**Kick-off: 10 Gb/s fibre module**

Our switch customers need a pluggable SFP+ transceiver with a duplex LC port, so that they can run 10GBASE-LR links (1310 nm, 10 km of single-mode fibre) from ports that stand shoulder to shoulder. Technicians fit and pull it by hand, with live neighbours all round. We plan 200,000 a year.

**Fixed by the host (SFF-8432, SFF-8431)**
- The section in the cage is 13.4 x 8.5 mm, reaching 47.5 mm behind the cage's mouth. The cage is 8.8 to 9.1 mm high inside.
- The card edge has 20 contacts at 0.8 mm pitch. It is 9.2 wide, 1.0 thick, 2.25 above the underside, and ends 44.3 behind the mouth. The underside is open from 37.1 back.
- The cage holds the module by a sprung tongue with a triangular hole. Its holding edge lies 2.5 behind the mouth and bears 0.15 to 0.3 below our underside. Our catch is 2.6 wide and enters by 0.40 to 0.50.

**Fixed by the plug (IEC 61754-20)**
- The two axes are 6.25 mm apart, with 1.25 mm ferrules, each sprung with about 5 N.

**Targets**
- Latched, it bears a pull of 90 N.
- It is released without tools, by a finger force under 5 N. The release gives a handle to pull by, which stays open by itself and bears 12.5 N against its end of travel.
- With the handle shut, it stands at most 12 mm out of the cage, 2.1 above the section and 1.4 below it.
- Cages stand at 14.25 mm pitch. The module must not touch its neighbours.
- The shell is earthed to the cage, and the housing is screened behind the ports.
- It draws under 1 W at 3.3 V, with the case at 0 to 70 °C.
- Its mass is under 25 g.

**Shop and suppliers**
We align, bond and test optics and assemble electronics. Our contract suppliers cover machining, plastics, castings, sheet metal, extrusion, sintering, wire, etching, plating and catalogue components.

# The design

Positions run back from the nose's face. Heights are above the section's underside. Sizes are in mm.

## What the cage and the plug leave free

The cage's mouth meets the module at 9.0, so the holding edge is at 11.5 and the shell ends at 56.5. An LC plug's fibre ends 10 behind its latch shoulders. With those at 2.8, the optical plane is at 12.8, just inside the cage.

Three loads matter:
- 90 N on the catch
- about 5 N from each ferrule, which must not reach the soldered joints
- 12.5 N on the open handle

## Four choices that set the layout

| Question | Taken | Alternative | Why it loses |
|---|---|---|---|
| Housing | One casting, open below, in a 0.15 sheet shell | Two cast halves | The receiver is 5.9 across on an axis 3.35 high. That leaves 0.40 under it, too little for a 0.6 cast floor |
| Release | Handle with a crank that tips a rocker | Crank driving a 45° wedge that pushes the cage's tongue away | A 0.55 stroke lifts 0.55, only 0.10 more than the catch's 0.45. The rocker lifts 0.72 |
| Laser to fibre | Fibre stub in a split sleeve, steel parts welded at peak power | Laser bonded into a plastic barrel | On a spot of 4.6 µm radius, a creep of 2 µm costs 4.34 x (2/4.6)² = 0.8 dB |
| Optics to board | Flex circuits | Pins soldered straight to the board | The pins would fight the saddles that place the barrels, and take part of the plug's force |

The casting forms the roof. Everything inside it loads from below, and the hottest chip faces the roof, which has only the label between it and the cage's air.

## Holding 90 N and letting go with a finger

The rocker turns on 1.5 rods at 5.9, 0.4 below the underside. The cage pulls 0.15 to 0.3 below the underside, which is above the rods' axis, so a pull turns the hook further out.

Each rod carries 45 N, centred 1.125 from the rocker's side: 45 x 1.125 / 0.331 = 153 MPa.

The handle is a wire bail pivoting at 1.6. Its 0.55 crank points forward when shut and down when open. It presses the rocker 4.3 ahead of the rods, and the hook is 5.6 behind them: 0.55 x 5.6 / 4.3 = 0.72 of lift. The hook ends 0.27 inside the underside.

The swing of 100° ends just past the crank's dead centre, so the bail stays open. A tongue cut from the shell returns the rocker and shuts the bail's slots from below.

Shut, the grip lies between a pip and a bridge on the nose. The bail springs by 0.2 to pass the pip.

The wire is 0.9 thick. With 12.5 N on the middle of the open handle, each arm sees about 6.25 x 10.2 / 0.0716 = 890 MPa at its lower bend, which hard-drawn wire bears.

## Two barrels, two kinds of accuracy

Both barrels have a groove between flanges. The front flange bears on a saddle wall in the casting, so the plug's force stops there. A cast yoke traps the necks from below and completes the screen behind the ports.

The transmitter's split sleeve centres the ferrule on the stub. An isolator sits before the laser and moves its focus out by 0.3, so the laser's header stands 5.8 + 0.3 = 6.1 from the stub. A sliding sleeve trims this by 0.3 either way.

The receiver aims at a detector, not a fibre core. One moulding with a 1.252 bore, a stop and a lens is enough. The photodiode is aligned in 0.15 of adhesive.

## Heat out through the roof

The laser driver gives off 0.4 W into a 4 x 4 pad, squeezed from 2.0 to 1.7 against a pedestal in the roof. At 3 W/mK the pad drops 0.4 x 0.0017 / (3 x 0.000016) = 14 K.

## Pieces and processes at 200,000 a year

The casting decides most. Its square bays are 11.4 deep with 0.2 corners, which would need a 0.4 cutter 28 diameters long. Die casting makes them with one slide. Plastic would neither screen nor spread heat.

| Piece | Material | Process | What it asks of the shape |
|---|---|---|---|
| Body | Zinc, nickel plated | Die cast, tapped, staked at assembly | Draft, bays open to the front, the rest open up or down |
| Rocker | Zinc, nickel plated | Die cast | Parting through the rods |
| Retainer | Zinc, black nickel | Die cast | One pull |
| Cover | 301 spring strip, 0.15 | Progressive die, closed over a mandrel | One thickness, 0.6 bend radii |
| Bail | 301 spring wire | Wire forming | One wire, its ends under the grip |
| Grip | Acetal | Extruded, cut | One section with a slit |
| Receptacle, focus sleeve, laser holder | Stainless 304 | Turned, passivated | Critical bores and seats in one chucking, weldable walls |
| Receiver barrel | PPSU | Moulded, nose skimmed | Core pins from both ends |
| Board | FR4 | Four layers, reflow soldered | Bevelled card edge |
| Thermal pad | Filled silicone | Steel-rule die | Round corners |
| Label | PET | Steel-rule die | Round corners |

Bought: laser diode, photodiode with preamplifier, isolator, fibre stub, split sleeve, two flex circuits, laser driver and an M1.6 x 4 screw.

## Building it upside down

1. Bond the isolator into the holder and weld on the laser. Put the split sleeve and stub into the receptacle. Align and weld the two groups through the focus sleeve. The brief lists no welding, so you still have to say who can do it.
2. Align and bond the photodiode in its barrel.
3. Solder the flex circuits to the cans and the board.
4. Lay the pad and this group in the upturned body. Drive the screw and add the retainer.
5. Add the bail with its grip, then the rocker, and stake the rods' seats. The bail's slots need stakes too, which aren't in the model yet.
6. Slide the cover on from the rear until its lances snap in. Turn the module over and label it.

## Verdicts

| Target | Verdict |
|---|---|
| Host and plug interfaces | Met in size: 13.4 x 8.5; axes 6.25 apart; card 9.2 x 1.0; hook 0.45 nominal. Whether the hook stays within 0.40 to 0.50 has to be worked out over the tolerances of body, cover, rocker and bail. The 20 contacts are left to the board's artwork |
| 90 N pull | Missed on the estimate, and to be tested. The rods see 153 MPa, but the hook's sharp root is estimated at 240 MPa, over the zinc's yield of 220. The root must be rounded, clear of the cage's edge, and its stress worked out again |
| Finger force under 5 N | Missed narrowly: about 5 N estimated at the pip, 3 to 8 N over the tolerances. The pip must be lowered until the worst case is under 5 N, and the tolerances narrowed, or the weakest would fall from 3 N to none; whether it still holds the bail shut has to be tested |
| Handle stays open, bears 12.5 N | To be tested. The wire sees 890 MPa, but the load also presses its bar down in slots that only the sprung tongue shuts. They must be staked under the bar, leaving it free to turn |
| 12 out of the cage | Met, 10.0 over the bail |
| 2.1 above, 1.4 below | Above, 2.1 is right on the limit, so it is to be tested over the tolerances. Missed below at 1.6: wire, rocker and tongue are stacked there. The rocker must be thinner under the wire by 0.2 plus the tolerances, and its strength there worked out again |
| Clear of neighbours at 14.25 | Shut, 13.9 wide and 0.35 apart when centred; to be tested with the cages' side play. Missed open: the bail has up to 1.0 of side play and can touch. A wider crank must stop against the stakes under the bar, with a play worked out from the cages' own |
| Earthing and screening | To be tested. The fingers reach 9.15, only 0.05 more than the highest cage. Their rise must be worked out again over the tolerances, so that they still press there |
| Under 1 W | To be tested. The rating is 0.8 W and the listed parts take 0.56 W, but the controller, the memory and the receiver's output amplifier are not in the design yet. Together they must take less than 0.44 W, and above 0.24 W the rating must rise |
| 0 to 70 °C, 10 km link | To be tested |
| Under 25 g | Met, 18 g |

These weak spots remain:
- A push of 0.6 x 3.3 / 5.8 = 0.34 N on the rocker's front starts to lift the hook with the bail shut. The block's edges are rounded so that a finger doesn't catch them, but it stands 0.3 proud of the nose's face. The new rocker must end behind that face.
- The shell's flaps beside the card edge are unbacked 0.15 sheet, because the connector leaves no room for a cast wall.
- The nose's side walls are about 0.5 thick, between the bays and the bail's arms.
- The cover's floor presses the retainer on the barrels' necks with a nip of only 0.03. Tolerances may use that up, so it has to be worked out with them. Along their axes the barrels float by 0.1.
- Clipping on strains the grip by an estimated 7.6%, close to acetal's limit. The slit must be widened to leave a margin, and the grip's hold on the wire then tested.

The model that follows doesn't yet have the new hook root, pip, stakes, rocker and crank. All five hold up its release, because each concerns a target you set. So do the missing electronics and the other points left open above.

design.py (build123d, millimetres) builds the pieces and their assembly, and ends with product, the parts list, where each made piece names the folder of its shop programs. Its other words: bodies: what moves as one, the first standing still; joins: how the copies of a body hold; joints: a tree, each at 0 in the pose drawn; holds_by: the pair that keeps a setting, or hand, or load; flexible: thin and springy; stops: copies that meet at the end of a range; followers: pushed along until they touch; springs: their two ends; order: each copy with the way it comes from, and how far; show: about six seconds of the product at work; stands: false if it is held, hung or bolted down; mounted: what a wall, door or bench holds; set: formed after fitting; bends: pressed aside as the other moves; part_of: the larger machine; limbs: a latch, tab or flap that bends as part of its piece; yearly: how many are made in a year; spec: the ratings, loads, sizes and flows of such a product; turn: leaves its place by turning.

FILE: design.py
"""SFP+ transceiver, 10GBASE-LR, duplex LC, with a wire bail and a rocker latch."""
from math import atan2, cos, radians, tan

from build123d import *


# y runs back from the nose's face; heights are above the cover's underside.
# Faces that meet the cage and its connector: SFF-8432
WIDTH, HEIGHT, LENGTH = 13.4, 8.5, 56.5
NOSE_W, STOP_Y, HEADROOM = 13.7, 9.0, 2.1
HOOK_Y, HOOK_W, HOOK_L, HOOK_H = STOP_Y + 2.5, 2.6, 2.6, 0.45
FLOOR_END, BOARD_END = HOOK_Y + 34.6, HOOK_Y + 41.8
BOARD_Z, BOARD_T, CARD_W, CARD_BEVEL = 2.25, 1.0, 9.2, 0.3
BOARD_TOP = BOARD_Z + BOARD_T
BEAM_Z = BOARD_TOP + 2.0  # the shoulder over the connector

# Faces that meet the duplex LC plug: IEC 61754-20
PORT_PITCH, BAY, KEY_W, LEVER_W = 6.25, 4.75, 3.7, 3.0
FERRULE_D, FERRULE_DEPTH, BARREL_D = 1.25, 4.05, 2.9
RIGID_BORE = FERRULE_D + 0.002
STOP_BORE, STOP_RECESS = 0.4, 0.3  # the receiver's stop meets the ferrule's end face, which is 0.6 to 0.85 across
LATCH_Y, AXIS_Z = 2.8, 3.35
BARREL_Y, BAY_Z = LATCH_Y + 10 - FERRULE_DEPTH, AXIS_Z - BAY / 2
PORTS = [(side * PORT_PITCH / 2, AXIS_Z) for side in (-1, 1)]

# Optical units, measured back from a barrel's mouth
FLANGE_D, FLANGE_AT, FLANGE_T, MOUTH_D, TIP_BREAK = 4.9, 2.75, 0.7, 1.7, 0.15
NECK_D, NECK_L = 3.2, 1.2
NECK_AT = FLANGE_AT + FLANGE_T
COLLAR_AT = NECK_AT + NECK_L
LIP_D, LIP_L, CHAMBER_D, SPLIT_D, SPLIT_L = 1.3, 0.8, 1.8, 1.62, 4.6
BUSH_D, BUSH_L, BUSH_PRESS, BUSH_SEAT, RIM_D, RIM_T = 2.0, 1.2, 0.017, 1.3, 2.8, 0.2  # the stub's bush is pressed in up to its rim, H7/s6
FOCUS_AT, FOCUS_BORE, FOCUS_L = 5.7, 3.5, 1.8  # the sleeve sets the focus by 0.3 either way
FOCUS_D, FOOT_D, FOOT_T = FOCUS_BORE + 0.7, 4.6, 0.5  # it is welded through its thin skirt, then round its foot
SPIGOT_AT, SPIGOT_D, RECEPTACLE_L, LEAD_IN = COLLAR_AT + FLANGE_T, FOCUS_BORE - 0.03, 6.8, 0.1
LASER_FOCUS, ISOLATOR_SHIFT = 5.8, 0.3  # the laser's focus lies on the stub's face; the isolator's plates move it outward
HOLDER_AT, HOLDER_D, HOLDER_BORE = FOCUS_AT + FOCUS_L, 5.4, 3.8
HOLDER_L = RECEPTACLE_L + RIM_T + LASER_FOCUS + ISOLATOR_SHIFT - HOLDER_AT
APERTURE_D, APERTURE_L, ISOLATOR_D, ISOLATOR_L, ISOLATOR_SEAT = 1.2, 0.5, 2.0, 1.0, 2.1
LASER_AT, LASER_D, LASER_T = HOLDER_AT + HOLDER_L, 5.6, 1.2  # TO-56 header
LENS_FLOOR, LENS_H, LENS_R = 6.0, 0.4, 0.65  # the lens images the fibre at 2 : 1 on the diode, 0.5 ahead of its header
DIODE_AT, DIODE_D, DIODE_T, CAP_D, CAP_L = 9.8, 4.1, 0.4, 3.5, 2.3  # TO-41 can
GLUE_GAP = 0.15  # all round the can, to align and focus it
CUP_AT, CUP_D, CUP_BORE, CUP_FLOOR, RECEIVER_L = 6.4, 5.9, CAP_D + 2 * GLUE_GAP, DIODE_AT - CAP_L - GLUE_GAP, DIODE_AT - GLUE_GAP
PIN_CIRCLE, PIN_D, PIN_L, LASER_PINS, DIODE_PINS = 2.0, 0.45, 0.5, (40, 140, 220, 320), (25, 90, 155, 220, 320)  # clipped short
FLEX_W, FLEX_T, FLEX_R, FLEX_RISE, FLEX_L = 4.4, 0.1, 0.6, 1.95, 3.1

# Body
DRAFT, BAY_DRAFT, PARTING = 1, 0.3, 7.3
FACE_W, BELLY_Z, RAIL_Z, SHOULDER_Z, NOSE_TOP = 12.1, 0.35, 6.35, 7.95, 8.6
SCOOP_Y, SCOOP_R, NICK_H, NICK_L, WEB_W = 1.8, 1.1, 1.1, 1.5, 0.6
BRIDGE_Y, BRIDGE_END, BRIDGE_W, BRIDGE_Z, BRIDGE_TOP = 3.9, 7.3, 11.4, 8.15, 9.0
CEILING_Y, CEILING_Z = 9.4, 7.45
NOTCH_Y, NOTCH_W, WINDOW_Y, WINDOW_W, WINDOW_TOP = 5.5, 5.0, 8.7, 11.4, 2.55
BODY_L, GROOVE_Y, PLATEAU_W, GROOVE_W, RIB_R, LABEL_Z = 56.3, 21.3, 9.6, 0.7, 0.45, 8.1
PLAY = 0.05
BAY_L, SADDLE_Y, SADDLE_T = BARREL_Y + FLANGE_AT - 2 * PLAY, BARREL_Y + NECK_AT, NECK_L - 2 * PLAY  # the flanges bear on the saddles
POCKET_D, POCKET_END, ROOF_Z, TRAY_W, TROUGH_W = 6.3, 25.0, 7.1, 10.3, 8.0
POST_YS, POST_L, POST_W = (31.0, 44.6), 2.4, 1.2
BOSS_Y, BOSS_D, THREAD_D, THREAD_L, TAP_DRILL, DRILL_L = 40.5, 3.4, 1.6, 3.55, 1.25, 4.1
LUG_X, LUG_W, LUG_L, LUG_Z = 3.15, 2.1, 3.2, -1.1
SEAT_X, SEAT_Y, SEAT_Z = 3.05, 4.2, -1.3
STAKE_X, STAKE_L, STAKE_GAP = 4.1, 1.8, 0.9
PIP_Y, PIP_R, PIP_W = 2.25, 0.3, 2.8  # the bail's detent

# Cover
T = 0.15
BEND_R, RAIL_W = 4 * T, 1.6
SEAM, WING_Y, WING_END, LIP_Y, LIP_H = 0.4, 17.7, 21.7, 22.9, 1.1
FINGER_X, FINGER_W, FINGER_SLOT, FINGER_ROOT, FINGER_TIP = 2.65, 1.9, 0.55, 15.9, 10.1
FINGER_BEND, FINGER_RISE, FINGER_ANGLE = 15.3, 0.65, 9  # the fingers reach the roof of a cage 8.8 to 9.1 high
DROP, HEAD_W, HEAD_Y, HEAD_L, HEAD_R = 1.6, 10.7, 0.4, 2.8, 0.8
TONGUE_W, TONGUE_BEND, TONGUE_ANGLE, TONGUE_PRELOAD = 5.6, STOP_Y - 0.4, 35, 7.5
LANCE_Z, LANCE_W, LANCE_L, LANCE_ANGLE, LANCE_SLOT = 2.2, 1.6, 8.0, 4, 0.4
LANCE_TIP = POST_YS[1] - POST_L / 2 - 3 * PLAY
SKIRT_Z, SKIRT_CHAMFER = 2.0, 3.0  # the flaps beside the card edge are shallow and slope back behind the casting
HOOK_PLAY = 0.4
SHANK_W, DECK_Z, FOOT_Z = WIDTH - 2 * (T + PLAY), HEIGHT - T - PLAY, T + PLAY

# Bail, measured from its pivot
WIRE_D, ARM_X, ARM_OFFSET, ARM_SAG, KNEE_ANGLE, WIRE_R, TOP_R = 0.9, 6.5, 2.15, 0.2, 58, 0.9, 1.2
BAIL_Y, BAIL_Z, BAIL_SWING = 1.6, BELLY_Z - WIRE_D / 2, 100  # the swing ends 3 degrees past the crank's dead centre
GRIP_D, GRIP_L = 2.0, 10.5
GRIP_BORE, GRIP_SLIT = WIRE_D - 0.04, WIRE_D - 0.2
GRIP_Y, GRIP_Z = 1.5, HEIGHT + HEADROOM - GRIP_D / 2 - BAIL_Z
THROW, CRANK_W, CRANK_ANGLE = 0.55, 2.2, 30

# Rocker: its rods lie just under the line of the pull on the hook, so that a pull holds it latched
ROCKER_W, ROCKER_FRONT, BLOCK_END, BLOCK_R = 5.8, -0.3, 0.5, 0.3
ROD_D, ROD_SPAN = 1.5, 10.0
ROCKER_Y, ROCKER_Z, ROCKER_TILT = 5.9, BELLY_Z - ROD_D / 2, 7.4
BED_Z, BED_END, SOLE_Z, RIDGE_Y = BAIL_Z - WIRE_D / 2, 2.4, T - DROP, 2.6
TAIL_Y, TAIL_KNEE, TAIL_END, TAIL_W, TAIL_Z, TAIL_TOP = 6.7, 8.2, 14.3, 4.0, T + PLAY, 0.9
SPINE_W, SPINE_Z, TAIL_BEVEL = 1.2, 1.7, 0.35

# Retainer: the cover's floor springs by the nip and presses it on the barrels' necks
RETAINER_W, NIP = WINDOW_W - 0.2, 0.03

# Board and what lies on it
BOARD_W, SCREW_L, SCREW_HOLE = 11.6, 4, 1.8
LASER_Y, DIODE_Y = BARREL_Y + LASER_AT + LASER_T, BARREL_Y + DIODE_AT + DIODE_T
BOARD_GAP = 1.1  # behind each can
CHIP_X, CHIP_Y, CHIP_W, CHIP_H, PAD_T, PAD_SQUEEZE = -1.7, 34.0, 4.0, 0.9, 2.0, 0.3
PEDESTAL_Z = BOARD_TOP + CHIP_H + PAD_T - PAD_SQUEEZE
LABEL_W, LABEL_T, LABEL_END = 9.2, 0.1, 55.9

RISE = DROP  # of the cover's underside over the lowest point
FROM_FRONT = (Align.CENTER, Align.MIN)


def plan(z, width, y0, y1, xs=(0,), radius=0):
    """Sketches rectangles at height z, one about each x."""
    with BuildSketch(Plane.XY.offset(z)) as sketch:
        with Locations([(x, (y0 + y1) / 2) for x in xs]):
            RectangleRounded(width, y1 - y0, radius) if radius else Rectangle(width, y1 - y0)
    return sketch.sketch


def front(width, z0, z1, xs, radius=0):
    """Sketches rectangles on the nose's face, one about each x."""
    with BuildSketch(Plane.XZ) as sketch:
        with Locations([(x, (z0 + z1) / 2) for x in xs]):
            RectangleRounded(width, z1 - z0, radius) if radius else Rectangle(width, z1 - z0)
    return sketch.sketch


def drafted(sketch, amount, angle=DRAFT):
    """Extrudes a sketch with its sides leaning in."""
    solids = []
    for face in sketch.faces():
        root = Plane(face.center(), z_dir=face.normal_at() * amount)
        with BuildPart() as prism:
            extrude(face, amount)
            draft([f for f in prism.faces() if abs(f.normal_at().dot(root.z_dir)) < 0.5], root, angle)
        solids.append(prism.part)
    return solids


def both(x):
    return (-x, x)


def mirrored(half):
    """A closed outline from its right half."""
    return [*half, *[(-x, y) for x, y in reversed(half) if x]]


def make_bays():
    """The room of the two LC plugs and the nose's face."""
    xs = both(PORT_PITCH / 2)
    with BuildPart() as bays:
        add(drafted(front(BAY, BAY_Z, BAY_Z + BAY, xs, 0.2), -BAY_L, BAY_DRAFT))
        add(drafted(front(KEY_W, AXIS_Z, SHOULDER_Z, xs), -BAY_L, BAY_DRAFT))
        add(drafted(front(BAY, RAIL_Z, SHOULDER_Z, xs), -BRIDGE_END, BAY_DRAFT))  # channels for the plugs' latch wings
        add(drafted(front(LEVER_W, RAIL_Z, BRIDGE_Z, xs), -BAY_L, BAY_DRAFT))  # room for the latches' arms
        with BuildSketch(Plane.YZ):  # the ceiling falls less steeply than the arms
            Polygon((BRIDGE_Y, BRIDGE_Z), (CEILING_Y, CEILING_Z), (BAY_L + 1, CEILING_Z - PLAY), (BAY_L + 1, BRIDGE_Z), align=None)
        extrude(amount=WIDTH, both=True, mode=Mode.SUBTRACT)
        add(drafted(front(LEVER_W, RAIL_Z + 1, BRIDGE_TOP + 1, xs), -BRIDGE_Y, BAY_DRAFT))  # slots for the plugs' levers
        add(drafted(front((NOSE_W - WEB_W) / 2, BAY_Z, BAY_Z + NICK_H, both((NOSE_W + WEB_W) / 4), 0.2), -NICK_L, BAY_DRAFT))  # nicks at the walls' feet
        with BuildSketch(Plane.YZ) as face:  # the face, scooped back above the rails
            Polygon((-1, -2), (0, -2), (0, RAIL_Z), (SCOOP_Y, RAIL_Z + SCOOP_Y * tan(radians(BAY_DRAFT))), (SCOOP_Y, BRIDGE_TOP + 1), (-1, BRIDGE_TOP + 1), align=None)
            fillet(face.vertices().sort_by_distance((SCOOP_Y, RAIL_Z))[0], SCOOP_R)
        extrude(amount=NOSE_W / 2, both=True)
    return bays.part


def make_casting():
    wall_x, slot, saddle_end = (TRAY_W + POST_W) / 2, WIRE_D / 2 + PLAY, SADDLE_Y + SADDLE_T
    with BuildPart() as body:
        # Under the parting: nose, saddle block, roof beams and the tray's walls
        add(drafted(plan(PARTING, FACE_W, -0.5, BRIDGE_END), BELLY_Z - PARTING, DRAFT / 2))
        add(drafted(plan(PARTING, NOSE_W, SCOOP_Y + PLAY, STOP_Y), BELLY_Z - PARTING))
        add(drafted(plan(PARTING, SHANK_W, WINDOW_Y, saddle_end), FOOT_Z - PARTING, DRAFT / 2))
        add(drafted(plan(PARTING, SHANK_W, STOP_Y, BODY_L), BEAM_Z - PARTING, DRAFT / 2))
        add(drafted(plan(PARTING, SHANK_W, POST_YS[0] - POST_L / 2 - 0.2, FLOOR_END), BOARD_TOP - PARTING, DRAFT / 2))

        # Over the parting: the deck with its grooves and recesses, collar, nose and bridge
        with BuildSketch(Plane.XY.offset(PARTING), mode=Mode.PRIVATE) as deck:
            add(plan(0, SHANK_W, BRIDGE_END, BODY_L))
            add(plan(0, GROOVE_W, GROOVE_Y, LENGTH, both((PLATEAU_W + GROOVE_W) / 2)), mode=Mode.SUBTRACT)
        add(drafted(deck.sketch, DECK_Z - PARTING, 2 * DRAFT))
        fillet(body.edges().filter_by(Axis.Y).group_by(Axis.Z)[-1].filter_by(lambda e: abs(e.center().X) > PLATEAU_W / 2), RIB_R)
        extrude(plan(LABEL_Z, PLATEAU_W + GROOVE_W, WING_Y - 0.4, LENGTH), 1, mode=Mode.SUBTRACT)
        add(drafted(plan(DECK_Z, FINGER_W + 2 * FINGER_SLOT, FINGER_TIP - FINGER_SLOT, FINGER_ROOT, both(FINGER_X)), -0.25, 5), mode=Mode.SUBTRACT)
        add(drafted(plan(PARTING, WIDTH, BRIDGE_END - 0.5, STOP_Y), HEIGHT - PARTING))
        fillet(body.edges().filter_by(Axis.Y).group_by(Axis.Z)[-1], BEND_R + T)
        add(drafted(plan(PARTING, FACE_W, -0.5, BRIDGE_END), NOSE_TOP - PARTING))
        chamfer(body.edges().filter_by(Axis.Y).group_by(Axis.Z)[-1], 0.15)  # centres the bail as it shuts
        add(drafted(plan(NOSE_TOP, BRIDGE_W, BRIDGE_Y, BRIDGE_END - 0.1), BRIDGE_TOP - NOSE_TOP, 2 * DRAFT))

        # LC bays, and the windows in which the plugs' latches spring up
        add(make_bays(), mode=Mode.SUBTRACT)
        add(drafted(plan(NOSE_TOP, BAY - 0.1, LATCH_Y, BRIDGE_Y, both(PORT_PITCH / 2)), -1), mode=Mode.SUBTRACT)
        with Locations((0, PIP_Y, NOSE_TOP)):  # the bail springs by 0.2 as its grip snaps over this pip, at about 5 N
            Cylinder(PIP_R, PIP_W, rotation=(0, 90, 0))

        # Lugs round the bail's bar, and the shoulders that stop its swing
        for y0, y1 in ((0, BAIL_Y - slot), (BAIL_Y + slot, LUG_L)):
            add(drafted(plan(BELLY_Z, LUG_W, y0, y1, both(LUG_X + LUG_W / 2)), LUG_Z - BELLY_Z))
        fillet(body.edges().filter_by(Axis.Y).filter_by(lambda e: abs(e.center().Z - LUG_Z) < 0.01), 0.25)
        lean = radians(BAIL_SWING - 90) + atan2(ARM_SAG, ARM_OFFSET)
        stop = [(BAIL_Y + WIRE_D / 2 / cos(lean) + (BAIL_Z - z) * tan(lean), z) for z in (BELLY_Z, SEAT_Z)]
        with BuildSketch(*[Plane.YZ.offset(x) for x in both((FACE_W + WIDTH) / 4)]):
            Polygon(*stop, (ROCKER_Y, SEAT_Z), (ROCKER_Y, BELLY_Z), align=None)
        extrude(amount=(WIDTH - FACE_W) / 4, both=True)

        # Seats of the rocker's rods, shut in front and behind; their rear faces stop the module at the cage's mouth
        add(drafted(plan(BELLY_Z, WIDTH / 2 - SEAT_X, SEAT_Y, STOP_Y, both(WIDTH / 4 + SEAT_X / 2)), SEAT_Z - BELLY_Z))
        add(drafted(plan(BELLY_Z, ROD_SPAN + 0.3, ROCKER_Y - ROD_D / 2 - PLAY, ROCKER_Y + ROD_D / 2 + PLAY), SEAT_Z - BELLY_Z, -DRAFT / 2), mode=Mode.SUBTRACT)
        with BuildSketch(Plane.YZ):  # ramp for the tongue's head as the cover slides on
            Polygon((ROCKER_Y + ROD_D, SEAT_Z), (WINDOW_Y, SEAT_Z), (WINDOW_Y, -0.3), align=None)
        extrude(amount=HEAD_W / 2 + 0.2, both=True, mode=Mode.SUBTRACT)

        # The floor is open for the rocker's tail and for the barrels to go in
        add(drafted(plan(-1, NOTCH_W, NOTCH_Y, BAY_L, radius=0.5), WINDOW_TOP + 1), mode=Mode.SUBTRACT)
        add(drafted(plan(SEAT_Z, WINDOW_W, WINDOW_Y - PLAY, GROOVE_Y), WINDOW_TOP - SEAT_Z, DRAFT / 2), mode=Mode.SUBTRACT)
        add(drafted(plan(-1, WINDOW_W, SADDLE_Y - 0.1, GROOVE_Y), AXIS_Z + 1, DRAFT / 2), mode=Mode.SUBTRACT)

        # Saddles for the barrels' flanges and necks, and room for the cans and their flex circuits
        for d, drop, y0, y1 in ((FLANGE_D + 2 * PLAY, 0, BAY_L, SADDLE_Y), (NECK_D + 2 * PLAY, PLAY, SADDLE_Y, saddle_end + 1), (POCKET_D, 0, saddle_end, POCKET_END)):
            with BuildSketch(Plane.XZ.offset(-y0)):
                with Locations([(x, z - drop) for x, z in PORTS]):
                    Circle(d / 2)
                    if d < POCKET_D:
                        Rectangle(d, AXIS_Z, align=(Align.CENTER, Align.MAX))
            extrude(amount=y0 - y1, mode=Mode.SUBTRACT)

        # Tray, posts, the pedestal over the laser driver, and the screw's boss
        add(drafted(plan(BOARD_TOP, TRAY_W, POCKET_END, BOARD_END), BEAM_Z - BOARD_TOP), mode=Mode.SUBTRACT)
        add(drafted(plan(BEAM_Z, TROUGH_W, LASER_Y, BODY_L - 1, radius=1), ROOF_Z - BEAM_Z, 5), mode=Mode.SUBTRACT)
        with BuildSketch(Plane.XY.offset(BOARD_TOP), mode=Mode.PRIVATE) as posts:
            for y in POST_YS:
                add(plan(0, POST_W, y - POST_L / 2, y + POST_L / 2, both(wall_x)))
            fillet(posts.vertices().filter_by(lambda v: abs(v.X) < wall_x), 0.5)
        add(drafted(posts.sketch, FOOT_Z - BOARD_TOP))
        add(drafted(plan(ROOF_Z, CHIP_W + 0.6, CHIP_Y - CHIP_W / 2 - 0.3, CHIP_Y + CHIP_W / 2 + 0.3, (CHIP_X,), 0.5), PEDESTAL_Z - ROOF_Z, 5))
        with Locations((0, BOSS_Y, BOARD_TOP)):
            Cone(BOSS_D / 2, BOSS_D / 2 + 0.15, ROOF_Z - BOARD_TOP, align=(Align.CENTER, Align.CENTER, Align.MIN))
        with BuildSketch(Plane.YZ):
            with Locations((BOSS_Y, BOARD_TOP)):
                Polygon((0, 0), (THREAD_D / 2, 0), (THREAD_D / 2, THREAD_L), (TAP_DRILL / 2, THREAD_L), (TAP_DRILL / 2, DRILL_L), (0, DRILL_L + 0.3 * TAP_DRILL), align=None)
        revolve(axis=Axis((0, BOSS_Y, 0), (0, 0, 1)), mode=Mode.SUBTRACT)

        # Feet bevelled to clear the cover's bends
        with BuildSketch(Plane.XZ.offset(-STOP_Y)):
            with Locations([(x, T) for x in both(WIDTH / 2 - T)]):
                RegularPolygon(BEND_R, 4)
        extrude(amount=STOP_Y - LENGTH, mode=Mode.SUBTRACT)
    return body.part


def make_body():
    """The casting, with the mouths of its seats staked in under the rocker's rods"""
    with BuildPart() as body:
        add(make_casting())
        with BuildSketch(*[Plane.YZ.offset(x) for x in both(STAKE_X)]):
            with Locations((ROCKER_Y, ROCKER_Z)):
                Rectangle(ROD_D + 0.3, ROCKER_Z - SEAT_Z, align=(Align.CENTER, Align.MAX))
                RegularPolygon(ROD_D / 2 + PLAY, 4, major_radius=False, mode=Mode.SUBTRACT)
                Rectangle(STAKE_GAP, 2 * ROD_D, mode=Mode.SUBTRACT)
        extrude(amount=STAKE_L / 2, both=True)
    return body.part


def strip(plane, *points):
    """Sketches the edge of the cover's sheet along a bent centre line."""
    with BuildSketch(plane) as edge:
        with BuildLine():
            FilletPolyline(*points, radius=BEND_R + T / 2)
        trace(line_width=T)
    return edge.sketch


def hook_outline(play=0):
    return mirrored([(HOOK_W / 2 + play, HOOK_Y - play), (HOOK_W / 2 + play, HOOK_Y + 0.5), (0.3 + play, HOOK_Y + HOOK_L + play)])

def make_cover():
    corner, top, side = BEND_R + T, HEIGHT - T / 2, WIDTH / 2 - T / 2
    rail_x = WIDTH / 2 - RAIL_W
    with BuildPart() as cover:
        with BuildSketch(Plane.XZ.offset(-STOP_Y)):
            RectangleRounded(WIDTH, HEIGHT, corner, align=FROM_FRONT)
            offset(amount=-T, mode=Mode.SUBTRACT)
        extrude(amount=STOP_Y - LENGTH)
        with BuildSketch(Plane.XY.offset(HEIGHT)):  # seam, wings' edges and the opening between the rails
            Polygon(*mirrored([(SEAM / 2, 0), (SEAM / 2, WING_Y), (rail_x + corner + T / 2, WING_END), (rail_x + corner + T / 2, LIP_Y),
                               (rail_x + corner, LIP_Y), (rail_x + corner, LENGTH)]), align=None)
        extrude(amount=-T, mode=Mode.SUBTRACT)
        with BuildSketch(Plane.YZ):  # open underneath for the host's connector
            Polygon((FLOOR_END, 0), (LENGTH, 0), (LENGTH, SKIRT_Z + SKIRT_CHAMFER), (LENGTH - SKIRT_CHAMFER, SKIRT_Z), (FLOOR_END, SKIRT_Z), align=None)
        extrude(amount=WIDTH, both=True, mode=Mode.SUBTRACT)
        with BuildSketch() as window:
            Polygon(*hook_outline(HOOK_PLAY), align=None)
            fillet(window.vertices(), T)
        extrude(amount=T, mode=Mode.SUBTRACT)

        # Spring tongue; its head shuts the bail's slots
        level = TONGUE_BEND - DROP / tan(radians(TONGUE_ANGLE))
        extrude(strip(Plane.YZ, (STOP_Y, T / 2), (TONGUE_BEND, T / 2), (level, T / 2 - DROP), (HEAD_Y + 1, T / 2 - DROP)), TONGUE_W / 2, both=True)
        extrude(plan(-DROP, HEAD_W, HEAD_Y, HEAD_Y + HEAD_L, radius=HEAD_R), T)

        for s in (-1, 1):
            # Lip that runs in the body's groove
            lip = strip(Plane.XZ.offset(-LIP_Y), (s * (rail_x + corner + T / 2), top), (s * (rail_x + T / 2), top), (s * (rail_x + T / 2), HEIGHT - LIP_H))
            extrude(lip, LENGTH - LIP_Y, dir=(0, 1, 0))
            # Finger that earths the shell to the cage
            crest = FINGER_BEND - FINGER_RISE / tan(radians(FINGER_ANGLE))
            extrude(plan(HEIGHT, FINGER_W + 2 * FINGER_SLOT, FINGER_TIP - FINGER_SLOT, FINGER_ROOT, (s * FINGER_X,)), -T, mode=Mode.SUBTRACT)
            finger = strip(Plane.YZ.offset(s * FINGER_X), (FINGER_ROOT, top), (FINGER_BEND, top), (crest, top + FINGER_RISE), (FINGER_TIP + 0.6, top + FINGER_RISE))
            extrude(finger, FINGER_W / 2, both=True)
            extrude(plan(HEIGHT - T + FINGER_RISE, FINGER_W, FINGER_TIP, FINGER_TIP + 1, (s * FINGER_X,), 0.4), T)
            # Lance that snaps in ahead of the rear post
            root, inward = LANCE_TIP - LANCE_L, LANCE_L * tan(radians(LANCE_ANGLE))
            with Locations((s * side, root + LANCE_L / 2, LANCE_Z)):
                Box(T, LANCE_L + 2 * LANCE_SLOT, LANCE_W + 2 * LANCE_SLOT, mode=Mode.SUBTRACT)
            extrude(strip(Plane.XY.offset(LANCE_Z), (s * side, root - LANCE_SLOT), (s * side, root), (s * (side - inward), LANCE_TIP)), LANCE_W / 2, both=True)
    return cover.part


def bail_corners():
    """The wire's corners from one end, under the grip, round to the other, and the radius at each."""
    knee = GRIP_Z - (GRIP_Y + ARM_OFFSET) / tan(radians(KNEE_ANGLE))
    half = [(0.1, GRIP_Y, GRIP_Z), (ARM_X, GRIP_Y, GRIP_Z), (ARM_X, -ARM_OFFSET, knee), (ARM_X, -ARM_OFFSET, -ARM_SAG), (ARM_X, 0, 0),
            (CRANK_W / 2 + THROW / tan(radians(CRANK_ANGLE)), 0, 0), (CRANK_W / 2, -THROW, 0)]
    radii = [TOP_R, TOP_R, WIRE_R, WIRE_R, TOP_R, TOP_R]
    return half + [(-x, y, z) for x, y, z in reversed(half)], radii + radii[::-1]


def make_bail():
    corners, radii = bail_corners()
    with BuildPart() as bail:
        with BuildLine() as path:
            FilletPolyline(*corners, radius=radii)
        with BuildSketch(Plane(corners[0], z_dir=(1, 0, 0))):
            Circle(WIRE_D / 2)
        sweep(path=path.wire())
    return bail.part


def make_grip():
    with BuildPart() as grip:
        with BuildSketch(Plane.YZ):
            Circle(GRIP_D / 2)
            Circle(GRIP_BORE / 2, mode=Mode.SUBTRACT)
            Rectangle(GRIP_D, GRIP_SLIT, align=(Align.MIN, Align.CENTER), mode=Mode.SUBTRACT)
        extrude(amount=GRIP_L / 2, both=True)
    return grip.part


def make_rocker():
    hub_z, hub_top, tip = SOLE_Z + 0.2, BELLY_Z - 0.15, HOOK_W / 2 + PLAY
    with BuildPart() as rocker:
        with BuildSketch(Plane.XY.offset(ROCKER_Z), mode=Mode.PRIVATE) as outline:  # the tail narrows to rise between the barrels' flanges
            Polygon(*mirrored([(ROCKER_W / 2, ROCKER_FRONT), (ROCKER_W / 2, TAIL_Y), (TAIL_W / 2, TAIL_Y), (TAIL_W / 2, HOOK_Y - 0.4), (tip, HOOK_Y + 0.2),
                               (tip, HOOK_Y + 0.5), (0.5, TAIL_END)]), align=None)
            fillet(outline.vertices().group_by(Axis.Y)[0], BLOCK_R + PLAY)
        add(drafted(outline.sketch, 1.5) + drafted(outline.sketch, -1.5))
        with BuildSketch(Plane.YZ):  # the tongue bears on a ridge behind the crank's bed, and so always presses the rods into their seats
            Polygon((-1, SOLE_Z), (HEAD_Y - 0.25, SOLE_Z), (HEAD_Y - 0.2, hub_z), (RIDGE_Y - 0.6, hub_z), (RIDGE_Y - 0.1, SOLE_Z), (RIDGE_Y + 0.1, SOLE_Z),
                    (RIDGE_Y + 1.2, hub_z), (TAIL_KNEE - (TAIL_Z - hub_z) / tan(radians(TONGUE_ANGLE)), hub_z), (TAIL_KNEE, TAIL_Z), (TAIL_END + 1, TAIL_Z),
                    (TAIL_END + 1, TAIL_TOP), (TAIL_Y + 1, TAIL_TOP), (TAIL_Y, hub_top), (BED_END + hub_top - BED_Z, hub_top), (BED_END, BED_Z),
                    (BLOCK_END, BED_Z), (BLOCK_END - 0.03, BELLY_Z - PLAY), (-1, BELLY_Z - PLAY), align=None)
        extrude(amount=ROCKER_W, both=True, mode=Mode.INTERSECT)
        block_top = rocker.faces().filter_by(Axis.Z).sort_by(Axis.Y)[0:2].sort_by(Axis.Z)[-1]
        fillet(block_top.edges().filter_by(lambda e: e.center().Y < BLOCK_END - 0.1), BLOCK_R)  # leaves no ledge for a finger
        tail_edges = rocker.edges().group_by(Axis.Z)[-1].filter_by(lambda e: HOOK_Y - 0.4 < e.center().Y < HOOK_Y + HOOK_L)
        chamfer(tail_edges, TAIL_BEVEL)  # clears the barrels' flanges when the hook is lifted
        with BuildSketch(Plane.YZ):  # spine, under the wall between the bays
            Polygon((TAIL_Y - 0.6, hub_top), (TAIL_Y + 0.5, hub_top), (TAIL_END - 0.6, TAIL_TOP - 0.2), (TAIL_END - 0.6, TAIL_TOP), (HOOK_Y + 0.2, SPINE_Z), (TAIL_KNEE, SPINE_Z), align=None)
        extrude(amount=SPINE_W / 2, both=True)
        with Locations((0, ROCKER_Y, ROCKER_Z)):
            Cylinder(ROD_D / 2, ROD_SPAN, rotation=(0, 90, 0))
        with BuildSketch(Plane.XY.offset(TAIL_Z), mode=Mode.PRIVATE) as hook:
            Polygon(*hook_outline(), align=None)
        add(drafted(hook.sketch, -HOOK_H - TAIL_Z, DRAFT / 2))
        with BuildSketch(Plane.YZ):  # ramp that rides over the cage's tongue
            Polygon((HOOK_Y + 0.6, -HOOK_H), (TAIL_END, -HOOK_H), (TAIL_END, TAIL_Z), (HOOK_Y + HOOK_L, TAIL_Z), align=None)
        extrude(amount=HOOK_W, both=True, mode=Mode.SUBTRACT)
    return rocker.part


def make_retainer():
    """The lower half of the saddles and of the screen behind the ports, lying flat; its arch clears the rocker's tail"""
    with BuildPart() as retainer:
        with BuildSketch(mode=Mode.PRIVATE) as yoke:
            Polygon(*mirrored([(0.75, 2.4), (1.55, 1.7), (1.55, T - NIP), (RETAINER_W / 2, T - NIP), (RETAINER_W / 2, AXIS_Z - PLAY)]), align=None)
            with Locations([(x, z + PLAY) for x, z in PORTS]):
                Circle(NECK_D / 2 + PLAY, mode=Mode.SUBTRACT)
        add(drafted(yoke.sketch, -SADDLE_T, DRAFT / 2))
        chamfer(retainer.edges().group_by(Axis.Z)[0].group_by(Axis.Y)[0], 0.3)  # lead-in for the cover's floor
    return retainer.part


def turned(*profile):
    """A solid of revolution about y from its corners, each (diameter, y)."""
    with BuildPart() as piece:
        with BuildSketch():
            Polygon(*[(d / 2, y) for d, y in profile], align=None)
        revolve(axis=Axis.Y)
    return piece.part


BARREL_OUTSIDE = [(MOUTH_D, 0), (BARREL_D - 2 * TIP_BREAK, 0), (BARREL_D, 2 * TIP_BREAK), (BARREL_D, FLANGE_AT), (FLANGE_D, FLANGE_AT), (FLANGE_D, NECK_AT),
                  (NECK_D, NECK_AT), (NECK_D, COLLAR_AT), (FLANGE_D, COLLAR_AT), (FLANGE_D, SPIGOT_AT)]


def make_receptacle():
    seat = RECEPTACLE_L - BUSH_SEAT
    return turned(*BARREL_OUTSIDE, (SPIGOT_D, SPIGOT_AT), (SPIGOT_D, RECEPTACLE_L - LEAD_IN), (SPIGOT_D - 2 * LEAD_IN, RECEPTACLE_L),
                  (BUSH_D + 2 * LEAD_IN, RECEPTACLE_L), (BUSH_D, RECEPTACLE_L - LEAD_IN), (BUSH_D, seat), (CHAMBER_D, seat), (CHAMBER_D, LIP_L), (LIP_D, LIP_L), (LIP_D, (MOUTH_D - LIP_D) / 2))


def make_split_sleeve():
    with BuildPart() as sleeve:
        add(turned((FERRULE_D, 0), (SPLIT_D, 0), (SPLIT_D, SPLIT_L), (FERRULE_D, SPLIT_L)))
        extrude(plan(0, 0.2, 0, SPLIT_L), -SPLIT_D, mode=Mode.SUBTRACT)
    return sleeve.part


def make_fibre_stub():
    rim, bush = RECEPTACLE_L - FERRULE_DEPTH, BUSH_D + BUSH_PRESS
    return turned((0, 0), (FERRULE_D - 0.3, 0), (FERRULE_D, 0.2), (FERRULE_D, rim - BUSH_L), (bush - LEAD_IN, rim - BUSH_L), (bush, rim - BUSH_L + LEAD_IN),
                  (bush, rim), (RIM_D, rim), (RIM_D, rim + RIM_T), (0, rim + RIM_T))


def make_focus_sleeve():
    return turned((FOCUS_BORE, 0), (FOCUS_D, 0), (FOCUS_D, FOCUS_L - FOOT_T), (FOOT_D, FOCUS_L - FOOT_T), (FOOT_D, FOCUS_L), (FOCUS_BORE, FOCUS_L))


def make_laser_holder():
    seat = APERTURE_L + ISOLATOR_L
    return turned((APERTURE_D, 0), (HOLDER_D, 0), (HOLDER_D, HOLDER_L), (HOLDER_BORE, HOLDER_L), (HOLDER_BORE, seat), (ISOLATOR_SEAT, seat),
                  (ISOLATOR_SEAT, APERTURE_L), (APERTURE_D, APERTURE_L))


def make_isolator():
    return turned((0, 0), (ISOLATOR_D, 0), (ISOLATOR_D, ISOLATOR_L), (0, ISOLATOR_L))


def make_receiver_barrel():
    with BuildPart() as barrel:
        add(turned(*BARREL_OUTSIDE, (FLANGE_D, CUP_AT - 0.6), (CUP_D, CUP_AT), (CUP_D, RECEIVER_L), (CUP_BORE + PLAY, RECEIVER_L), (CUP_BORE, CUP_FLOOR),
                   (NECK_D - 0.4, CUP_FLOOR), (NECK_D - 1, LENS_FLOOR), (0, LENS_FLOOR), (0, FERRULE_DEPTH + STOP_RECESS), (STOP_BORE - 0.1, FERRULE_DEPTH + STOP_RECESS),
                   (STOP_BORE, FERRULE_DEPTH), (RIGID_BORE, FERRULE_DEPTH), (RIGID_BORE, (MOUTH_D - RIGID_BORE) / 2)))
        with Locations((0, LENS_FLOOR + LENS_H - LENS_R, 0)):
            Sphere(LENS_R)
    return barrel.part


def pin_ends(y, angles, d):
    """Sketches a circle at each of a can's pins."""
    with BuildSketch(Plane.XZ.offset(-y)) as ends:
        with Locations([Vector(PIN_CIRCLE / 2, 0).rotate(Axis.Z, angle) for angle in angles]):
            Circle(d / 2)
    return ends.sketch


def can(cap_d, cap_l, header_d, header_t, pins):
    with BuildPart() as unit:
        add(turned((0, -cap_l), (cap_d - 0.4, -cap_l), (cap_d, 0.2 - cap_l), (cap_d, 0), (header_d, 0), (header_d, header_t), (0, header_t)))
        extrude(pin_ends(header_t, pins, PIN_D), -PIN_L)
    return unit.part


def make_laser():
    return can(3.55, 3.5, LASER_D, LASER_T, LASER_PINS)


def make_photodiode():
    return can(CAP_D, CAP_L, DIODE_D, DIODE_T, DIODE_PINS)


def make_flex(pins):
    """Lies on a can's header and loops down to the board, so that only the saddles place the barrels"""
    up, down, land = FLEX_T / 2, FLEX_T / 2 + 2 * FLEX_R, BOARD_TOP + FLEX_T / 2 - AXIS_Z
    with BuildPart() as flex:
        with BuildSketch(Plane.YZ):
            with BuildLine():
                Line((up, -PIN_CIRCLE + 0.3), (up, FLEX_RISE - FLEX_R))
                ThreePointArc((up, FLEX_RISE - FLEX_R), (up + FLEX_R, FLEX_RISE), (down, FLEX_RISE - FLEX_R))
                FilletPolyline((down, FLEX_RISE - FLEX_R), (down, land), (FLEX_L, land), radius=FLEX_R)
            trace(line_width=FLEX_T)
        extrude(amount=FLEX_W / 2, both=True)
        extrude(pin_ends(0, pins, PIN_D + PLAY), -PIN_L, mode=Mode.SUBTRACT)
    return flex.part


def board_outline():
    """Corners (x, y, radius), anticlockwise from the receiver's edge"""
    edge, notch, card, half = BOARD_W / 2, TRAY_W / 2 - 0.1, CARD_W / 2, POST_L / 2 + 0.1
    fore, rear = POST_YS
    side = [(edge, fore - half, 0), (notch, fore - half, 0.5), (notch, fore + half, 0.5), (edge, fore + half, 0), (edge, rear - half, 0),
            (card, rear - half, 0.5), (card, BOARD_END, 0.3)]
    return [(0, DIODE_Y + BOARD_GAP, 0.3), (edge, DIODE_Y + BOARD_GAP, 0.3), *side, *[(-x, y, r) for x, y, r in reversed(side)],
            (-edge, LASER_Y + BOARD_GAP, 0.3), (0, LASER_Y + BOARD_GAP, 0.5)]


def board_sketch():
    with BuildSketch() as outline:
        Polygon(*[(x, y) for x, y, _ in board_outline()], align=None)
        for x, y, r in board_outline():
            if r:
                fillet(outline.vertices().sort_by_distance((x, y))[0], r)
        with Locations((0, BOSS_Y)):
            Circle(SCREW_HOLE / 2, mode=Mode.SUBTRACT)
    return outline.sketch


def make_board():
    with BuildPart() as board:
        extrude(board_sketch(), BOARD_T)
        with BuildSketch(Plane.YZ):  # bevels at the fingers
            with Locations((BOARD_END, 0), (BOARD_END, BOARD_T)):
                RegularPolygon(CARD_BEVEL, 4)
        extrude(amount=CARD_W, both=True, mode=Mode.SUBTRACT)
    return board.part


def make_chip():
    with BuildPart() as chip:
        extrude(plan(0, CHIP_W, *both(CHIP_W / 2)), CHIP_H)
    return chip.part


def make_thermal_pad():
    with BuildPart() as pad:
        extrude(plan(0, CHIP_W, *both(CHIP_W / 2), radius=0.5), PAD_T)
    return pad.part


def make_screw():
    with BuildPart() as screw:
        Cylinder(1.5, THREAD_D, align=(Align.CENTER, Align.CENTER, Align.MIN))
        Cylinder(THREAD_D / 2, SCREW_L, align=(Align.CENTER, Align.CENTER, Align.MAX))
        with BuildSketch(Plane.XY.offset(THREAD_D)):
            RegularPolygon(0.75, 6, major_radius=False)
        extrude(amount=-0.9, mode=Mode.SUBTRACT)
    return screw.part


def label_outline():
    """Pointed, to follow the edges of the cover's wings."""
    slope = (WING_END - WING_Y) / (WIDTH / 2 - RAIL_W + BEND_R + T)
    return mirrored([(0, WING_Y - 0.1), (LABEL_W / 2, WING_Y + slope * LABEL_W / 2), (LABEL_W / 2, LABEL_END)])


def make_label():
    with BuildPart() as label:
        with BuildSketch() as outline:
            Polygon(*label_outline(), align=None)
            fillet(outline.vertices(), 0.5)
        extrude(amount=LABEL_T)
    return label.part


if __name__ == "__main__":
    module = Location((0, 0, RISE))
    tx, rx = (module * Location((x, BARREL_Y, z)) for x, z in PORTS)
    pivot = module * Location((0, BAIL_Y, BAIL_Z))
    assembly = Compound(children=[
        module * make_body(),  # Body-1
        module * make_cover(),  # Cover-1
        module * Location((0, 0, LABEL_Z)) * make_label(),  # Label-1
        pivot * make_bail(),  # Bail-1
        pivot * Location((0, GRIP_Y, GRIP_Z)) * make_grip(),  # Grip-1
        module * make_rocker(),  # Rocker-1
        module * Location((0, SADDLE_Y, 0), (90, 0, 0)) * make_retainer(),  # Retainer-1
        tx * make_receptacle(),  # Receptacle-1
        tx * Location((0, LIP_L + 0.1, 0)) * make_split_sleeve(),  # Split sleeve-1
        tx * Location((0, FERRULE_DEPTH, 0)) * make_fibre_stub(),  # Fibre stub-1
        tx * Location((0, FOCUS_AT, 0)) * make_focus_sleeve(),  # Focus sleeve-1
        tx * Location((0, HOLDER_AT, 0)) * make_laser_holder(),  # Laser holder-1
        tx * Location((0, HOLDER_AT + APERTURE_L, 0)) * make_isolator(),  # Isolator-1
        tx * Location((0, LASER_AT, 0)) * make_laser(),  # Laser diode-1
        tx * Location((0, LASER_AT + LASER_T, 0)) * make_flex(LASER_PINS),  # Laser flex-1
        rx * make_receiver_barrel(),  # Receiver barrel-1
        rx * Location((0, DIODE_AT, 0)) * make_photodiode(),
        rx * Location((0, DIODE_AT + DIODE_T, 0)) * make_flex(DIODE_PINS),  # Receiver flex-1
        module * Location((0, 0, BOARD_Z)) * make_board(),  # Board-1
        module * Location((CHIP_X, CHIP_Y, BOARD_TOP)) * make_chip(),  # Laser driver-1
        module * Location((CHIP_X, CHIP_Y, BOARD_TOP + CHIP_H)) * make_thermal_pad(),  # Thermal pad-1
        module * Location((0, BOSS_Y, BOARD_Z), (180, 0, 0)) * make_screw(),  # Board screw-1
    ])

ACROSS, BEHIND, BELOW = [1, 0, 0], [0, 1, 0], [0, 0, -1]
BAIL_AT, ROCKER_AT = [0, BAIL_Y, BAIL_Z + RISE], [0, ROCKER_Y, ROCKER_Z + RISE]
product = {
    "name": "SFP+ fibre transceiver, 10GBASE-LR, duplex LC",
    "yearly": 200000,
    "pieces": {
        "Body": {"folder": "body", "material": "zinc", "finish": "nickel", "set": True},
        "Cover": {"folder": "cover", "material": "stainless spring steel 301", "finish": "stainless steel", "flexible": True},  # tongue, fingers and lances flex; the shell is stiff
        "Label": {"folder": "label", "material": "PET", "finish": "#dadada plastic"},
        "Bail": {"folder": "bail", "material": "stainless spring steel 301", "finish": "stainless steel"},
        "Grip": {"folder": "grip", "material": "acetal (POM)", "finish": "#2f74c8 plastic", "flexible": True},  # a slit clip; it bows with the wire's ends as it passes the detent
        "Rocker": {"folder": "rocker", "material": "zinc", "finish": "nickel"},
        "Retainer": {"folder": "retainer", "material": "zinc", "finish": "blackened zinc"},  # black nickel; metal, to screen the ports
        "Receptacle": {"folder": "receptacle", "material": "stainless steel 304", "finish": "stainless steel"},
        "Focus sleeve": {"folder": "focus_sleeve", "material": "stainless steel 304", "finish": "stainless steel"},
        "Laser holder": {"folder": "laser_holder", "material": "stainless steel 304", "finish": "stainless steel"},
        "Receiver barrel": {"folder": "receiver_barrel", "material": "PPSU", "finish": "#6e4a1c plastic"},
        "Board": {"folder": "board", "material": "FR4", "finish": "green"},

        "Thermal pad": {"folder": "thermal_pad", "material": "silicone", "finish": "grey rubber"},  # soft silicone filled with ceramic, 3 W/mK
        "Split sleeve": {"bought": "LC zirconia split sleeve 1.25 x 4.6", "material": "ceramic", "finish": "white ceramic", "grams": 0.03},
        "Fibre stub": {"bought": "LC single-mode fibre stub 1.25 in a flanged steel bush", "material": "stainless steel 304", "finish": "stainless steel", "grams": 0.05},  # zirconia round a glass fibre; only its bush is steel
        "Isolator": {"bought": "free-space optical isolator 1310 nm, 2 x 1", "finish": "blackened steel", "grams": 0.02},  # garnet, clear at 1310 nm, in a ring magnet
        "Laser diode": {"bought": "DFB laser diode 1310 nm 10 Gb/s with monitor, TO-56, isolated case, ball lens with focus at 5.8, 1.3 V 0.06 W", "material": "steel", "finish": "gold", "grams": 0.3},
        "Photodiode": {"bought": "InGaAs PIN photodiode 10 Gb/s with preamplifier, TO-41, flat window, 3.3 V 0.1 W", "material": "steel", "finish": "gold", "grams": 0.3},
        "Laser flex": {"bought": "flex circuit for a 10 Gb/s TO-56 laser, polyimide, 50 ohm pair over ground, 6 lands", "finish": "#b8701c plastic", "grams": 0.01, "flexible": True},
        "Receiver flex": {"bought": "flex circuit for a 10 Gb/s TO-41 receiver, polyimide, 100 ohm pair over ground, 6 lands", "finish": "#b8701c plastic", "grams": 0.01, "flexible": True},
        "Laser driver": {"bought": "laser driver chip 11.3 Gb/s, QFN-24, 3.3 V 0.4 W", "finish": "black plastic", "grams": 0.04},
        "Board screw": {"bought": "ISO4762 M1.6x4 with locking patch"},
    },
    "bodies": {"frame": ["Body-1"], "bail": ["Bail-1", "Grip-1"], "rocker": ["Rocker-1"]},
    "joins": [
        ["Cover-1", "Body-1", "snap"], ["Label-1", "Body-1", "glue"], ["Grip-1", "Bail-1", "snap"],
        ["Thermal pad-1", "Body-1", "glue"],  # it clings by its own tack until the chip squeezes it
        ["Fibre stub-1", "Receptacle-1", "press"], ["Isolator-1", "Laser holder-1", "glue"], ["Photodiode-1", "Receiver barrel-1", "glue"],
        ["Laser diode-1", "Laser holder-1", "weld"],
        ["Focus sleeve-1", "Laser holder-1", "weld"], ["Focus sleeve-1", "Receptacle-1", "weld"],  # laser spot welds, made with the fibre at peak power
        ["Laser diode-1", "Laser flex-1", "solder"], ["Laser flex-1", "Board-1", "solder"],
        ["Photodiode-1", "Receiver flex-1", "solder"], ["Receiver flex-1", "Board-1", "solder"], ["Laser driver-1", "Board-1", "solder"],
    ],
    "joints": [
        {"name": "bail", "type": "hinge", "on": "frame", "moves": "bail", "at": BAIL_AT, "axis": ACROSS, "range": [0, BAIL_SWING], "holds_by": ["Grip-1", "Body-1"]},
        {"name": "rocker", "type": "hinge", "on": "frame", "moves": "rocker", "at": ROCKER_AT, "axis": ACROSS, "range": [0, ROCKER_TILT]},
    ],
    "limbs": [{"name": "tongue", "of": "Cover-1", "box": [[-WIDTH / 2, -1, -DROP - 1], [WIDTH / 2, STOP_Y - PLAY, 1]], "at": [0, STOP_Y, T / 2], "axis": ACROSS, "range": [0, 4.5]}],
    "bends": [["Grip-1", "Body-1"]],
    "followers": [{"joint": "rocker", "between": ["Rocker-1", "Bail-1"], "toward": -1}, {"joint": "tongue", "between": ["tongue", "Rocker-1"], "toward": -1}],
    "springs": [{"copy": "Cover-1", "from": ["frame", [0, STOP_Y, RISE + T / 2]], "to": ["rocker", [0, RIDGE_Y, RISE + SOLE_Z]]}],
    "stops": [{"joint": "bail", "at": 0, "between": ["Grip-1", "Body-1"]}, {"joint": "bail", "at": BAIL_SWING, "between": ["Bail-1", "Body-1"]}],
    "order": [
        {"group": "laser", "steps": [
            {"put": ["Laser holder-1"]},
            {"put": ["Isolator-1"], "from": BEHIND, "travel": 10},
            {"put": ["Laser diode-1"], "from": BEHIND, "travel": 10}]},
        {"group": "transmitter", "steps": [
            {"put": ["Receptacle-1"]},
            {"put": ["Split sleeve-1"], "from": BEHIND, "travel": 10},
            {"put": ["Fibre stub-1"], "from": BEHIND, "travel": 10},
            {"put": ["Focus sleeve-1"], "from": BEHIND, "travel": 10},
            {"put": ["@laser"], "from": BEHIND, "travel": 10},
            {"put": ["Laser flex-1"], "from": BEHIND, "travel": 10}]},
        {"group": "receiver", "steps": [
            {"put": ["Receiver barrel-1"]},
            {"put": ["Photodiode-1"], "from": BEHIND, "travel": 10},
            {"put": ["Receiver flex-1"], "from": BEHIND, "travel": 10}]},
        {"group": "engine", "steps": [
            {"put": ["Board-1"]},
            {"put": ["Laser driver-1"], "from": [0, 0, 1], "travel": 10},
            {"put": ["@transmitter"], "from": [0, 0, 1], "travel": 10},
            {"put": ["@receiver"], "from": [0, 0, 1], "travel": 10}]},
        {"group": "handle", "steps": [{"put": ["Bail-1"]}, {"put": ["Grip-1"], "from": [0, -1, 0], "travel": 10}]},
        {"put": ["Body-1"]},
        {"put": ["Thermal pad-1"], "from": BELOW, "travel": 12},
        {"put": ["@engine"], "from": BELOW, "travel": 12},
        {"put": ["Board screw-1"], "from": BELOW, "travel": 10},
        {"put": ["Retainer-1"], "from": BELOW, "travel": 10},
        {"put": ["@handle"], "turn": {"at": BAIL_AT, "axis": ACROSS, "angle": 80}, "from": BELOW, "travel": 10},
        {"put": ["Rocker-1"], "from": BELOW, "travel": 10},  # its seats are then staked
        {"put": ["Cover-1"], "from": BEHIND, "travel": 60},  # the tongue bends down, and the rocker tips to let the floor pass its hook
        {"put": ["Label-1"], "from": [0, 0, 1], "travel": 10},
    ],
    "show": [{"move": {"bail": BAIL_SWING}, "seconds": 2}, {"move": {"bail": 0}, "seconds": 1.5}, {"move": {"bail": BAIL_SWING}, "seconds": 1.25}, {"move": {"bail": 0}, "seconds": 1.25}],
    "stands": False, "mounted": ["Cover-1"], "part_of": "network switch",
    "spec": {"size": [13.9, 57.5, 12.2], "grams": 18, "volts": 3.3, "watts": 0.8,
             "loads": [{"on": "Rocker-1", "newtons": 90, "way": BEHIND, "at": [0, HOOK_Y, RISE - HOOK_H / 2]}, {"joint": "bail", "newtons": 12.5}]},
}
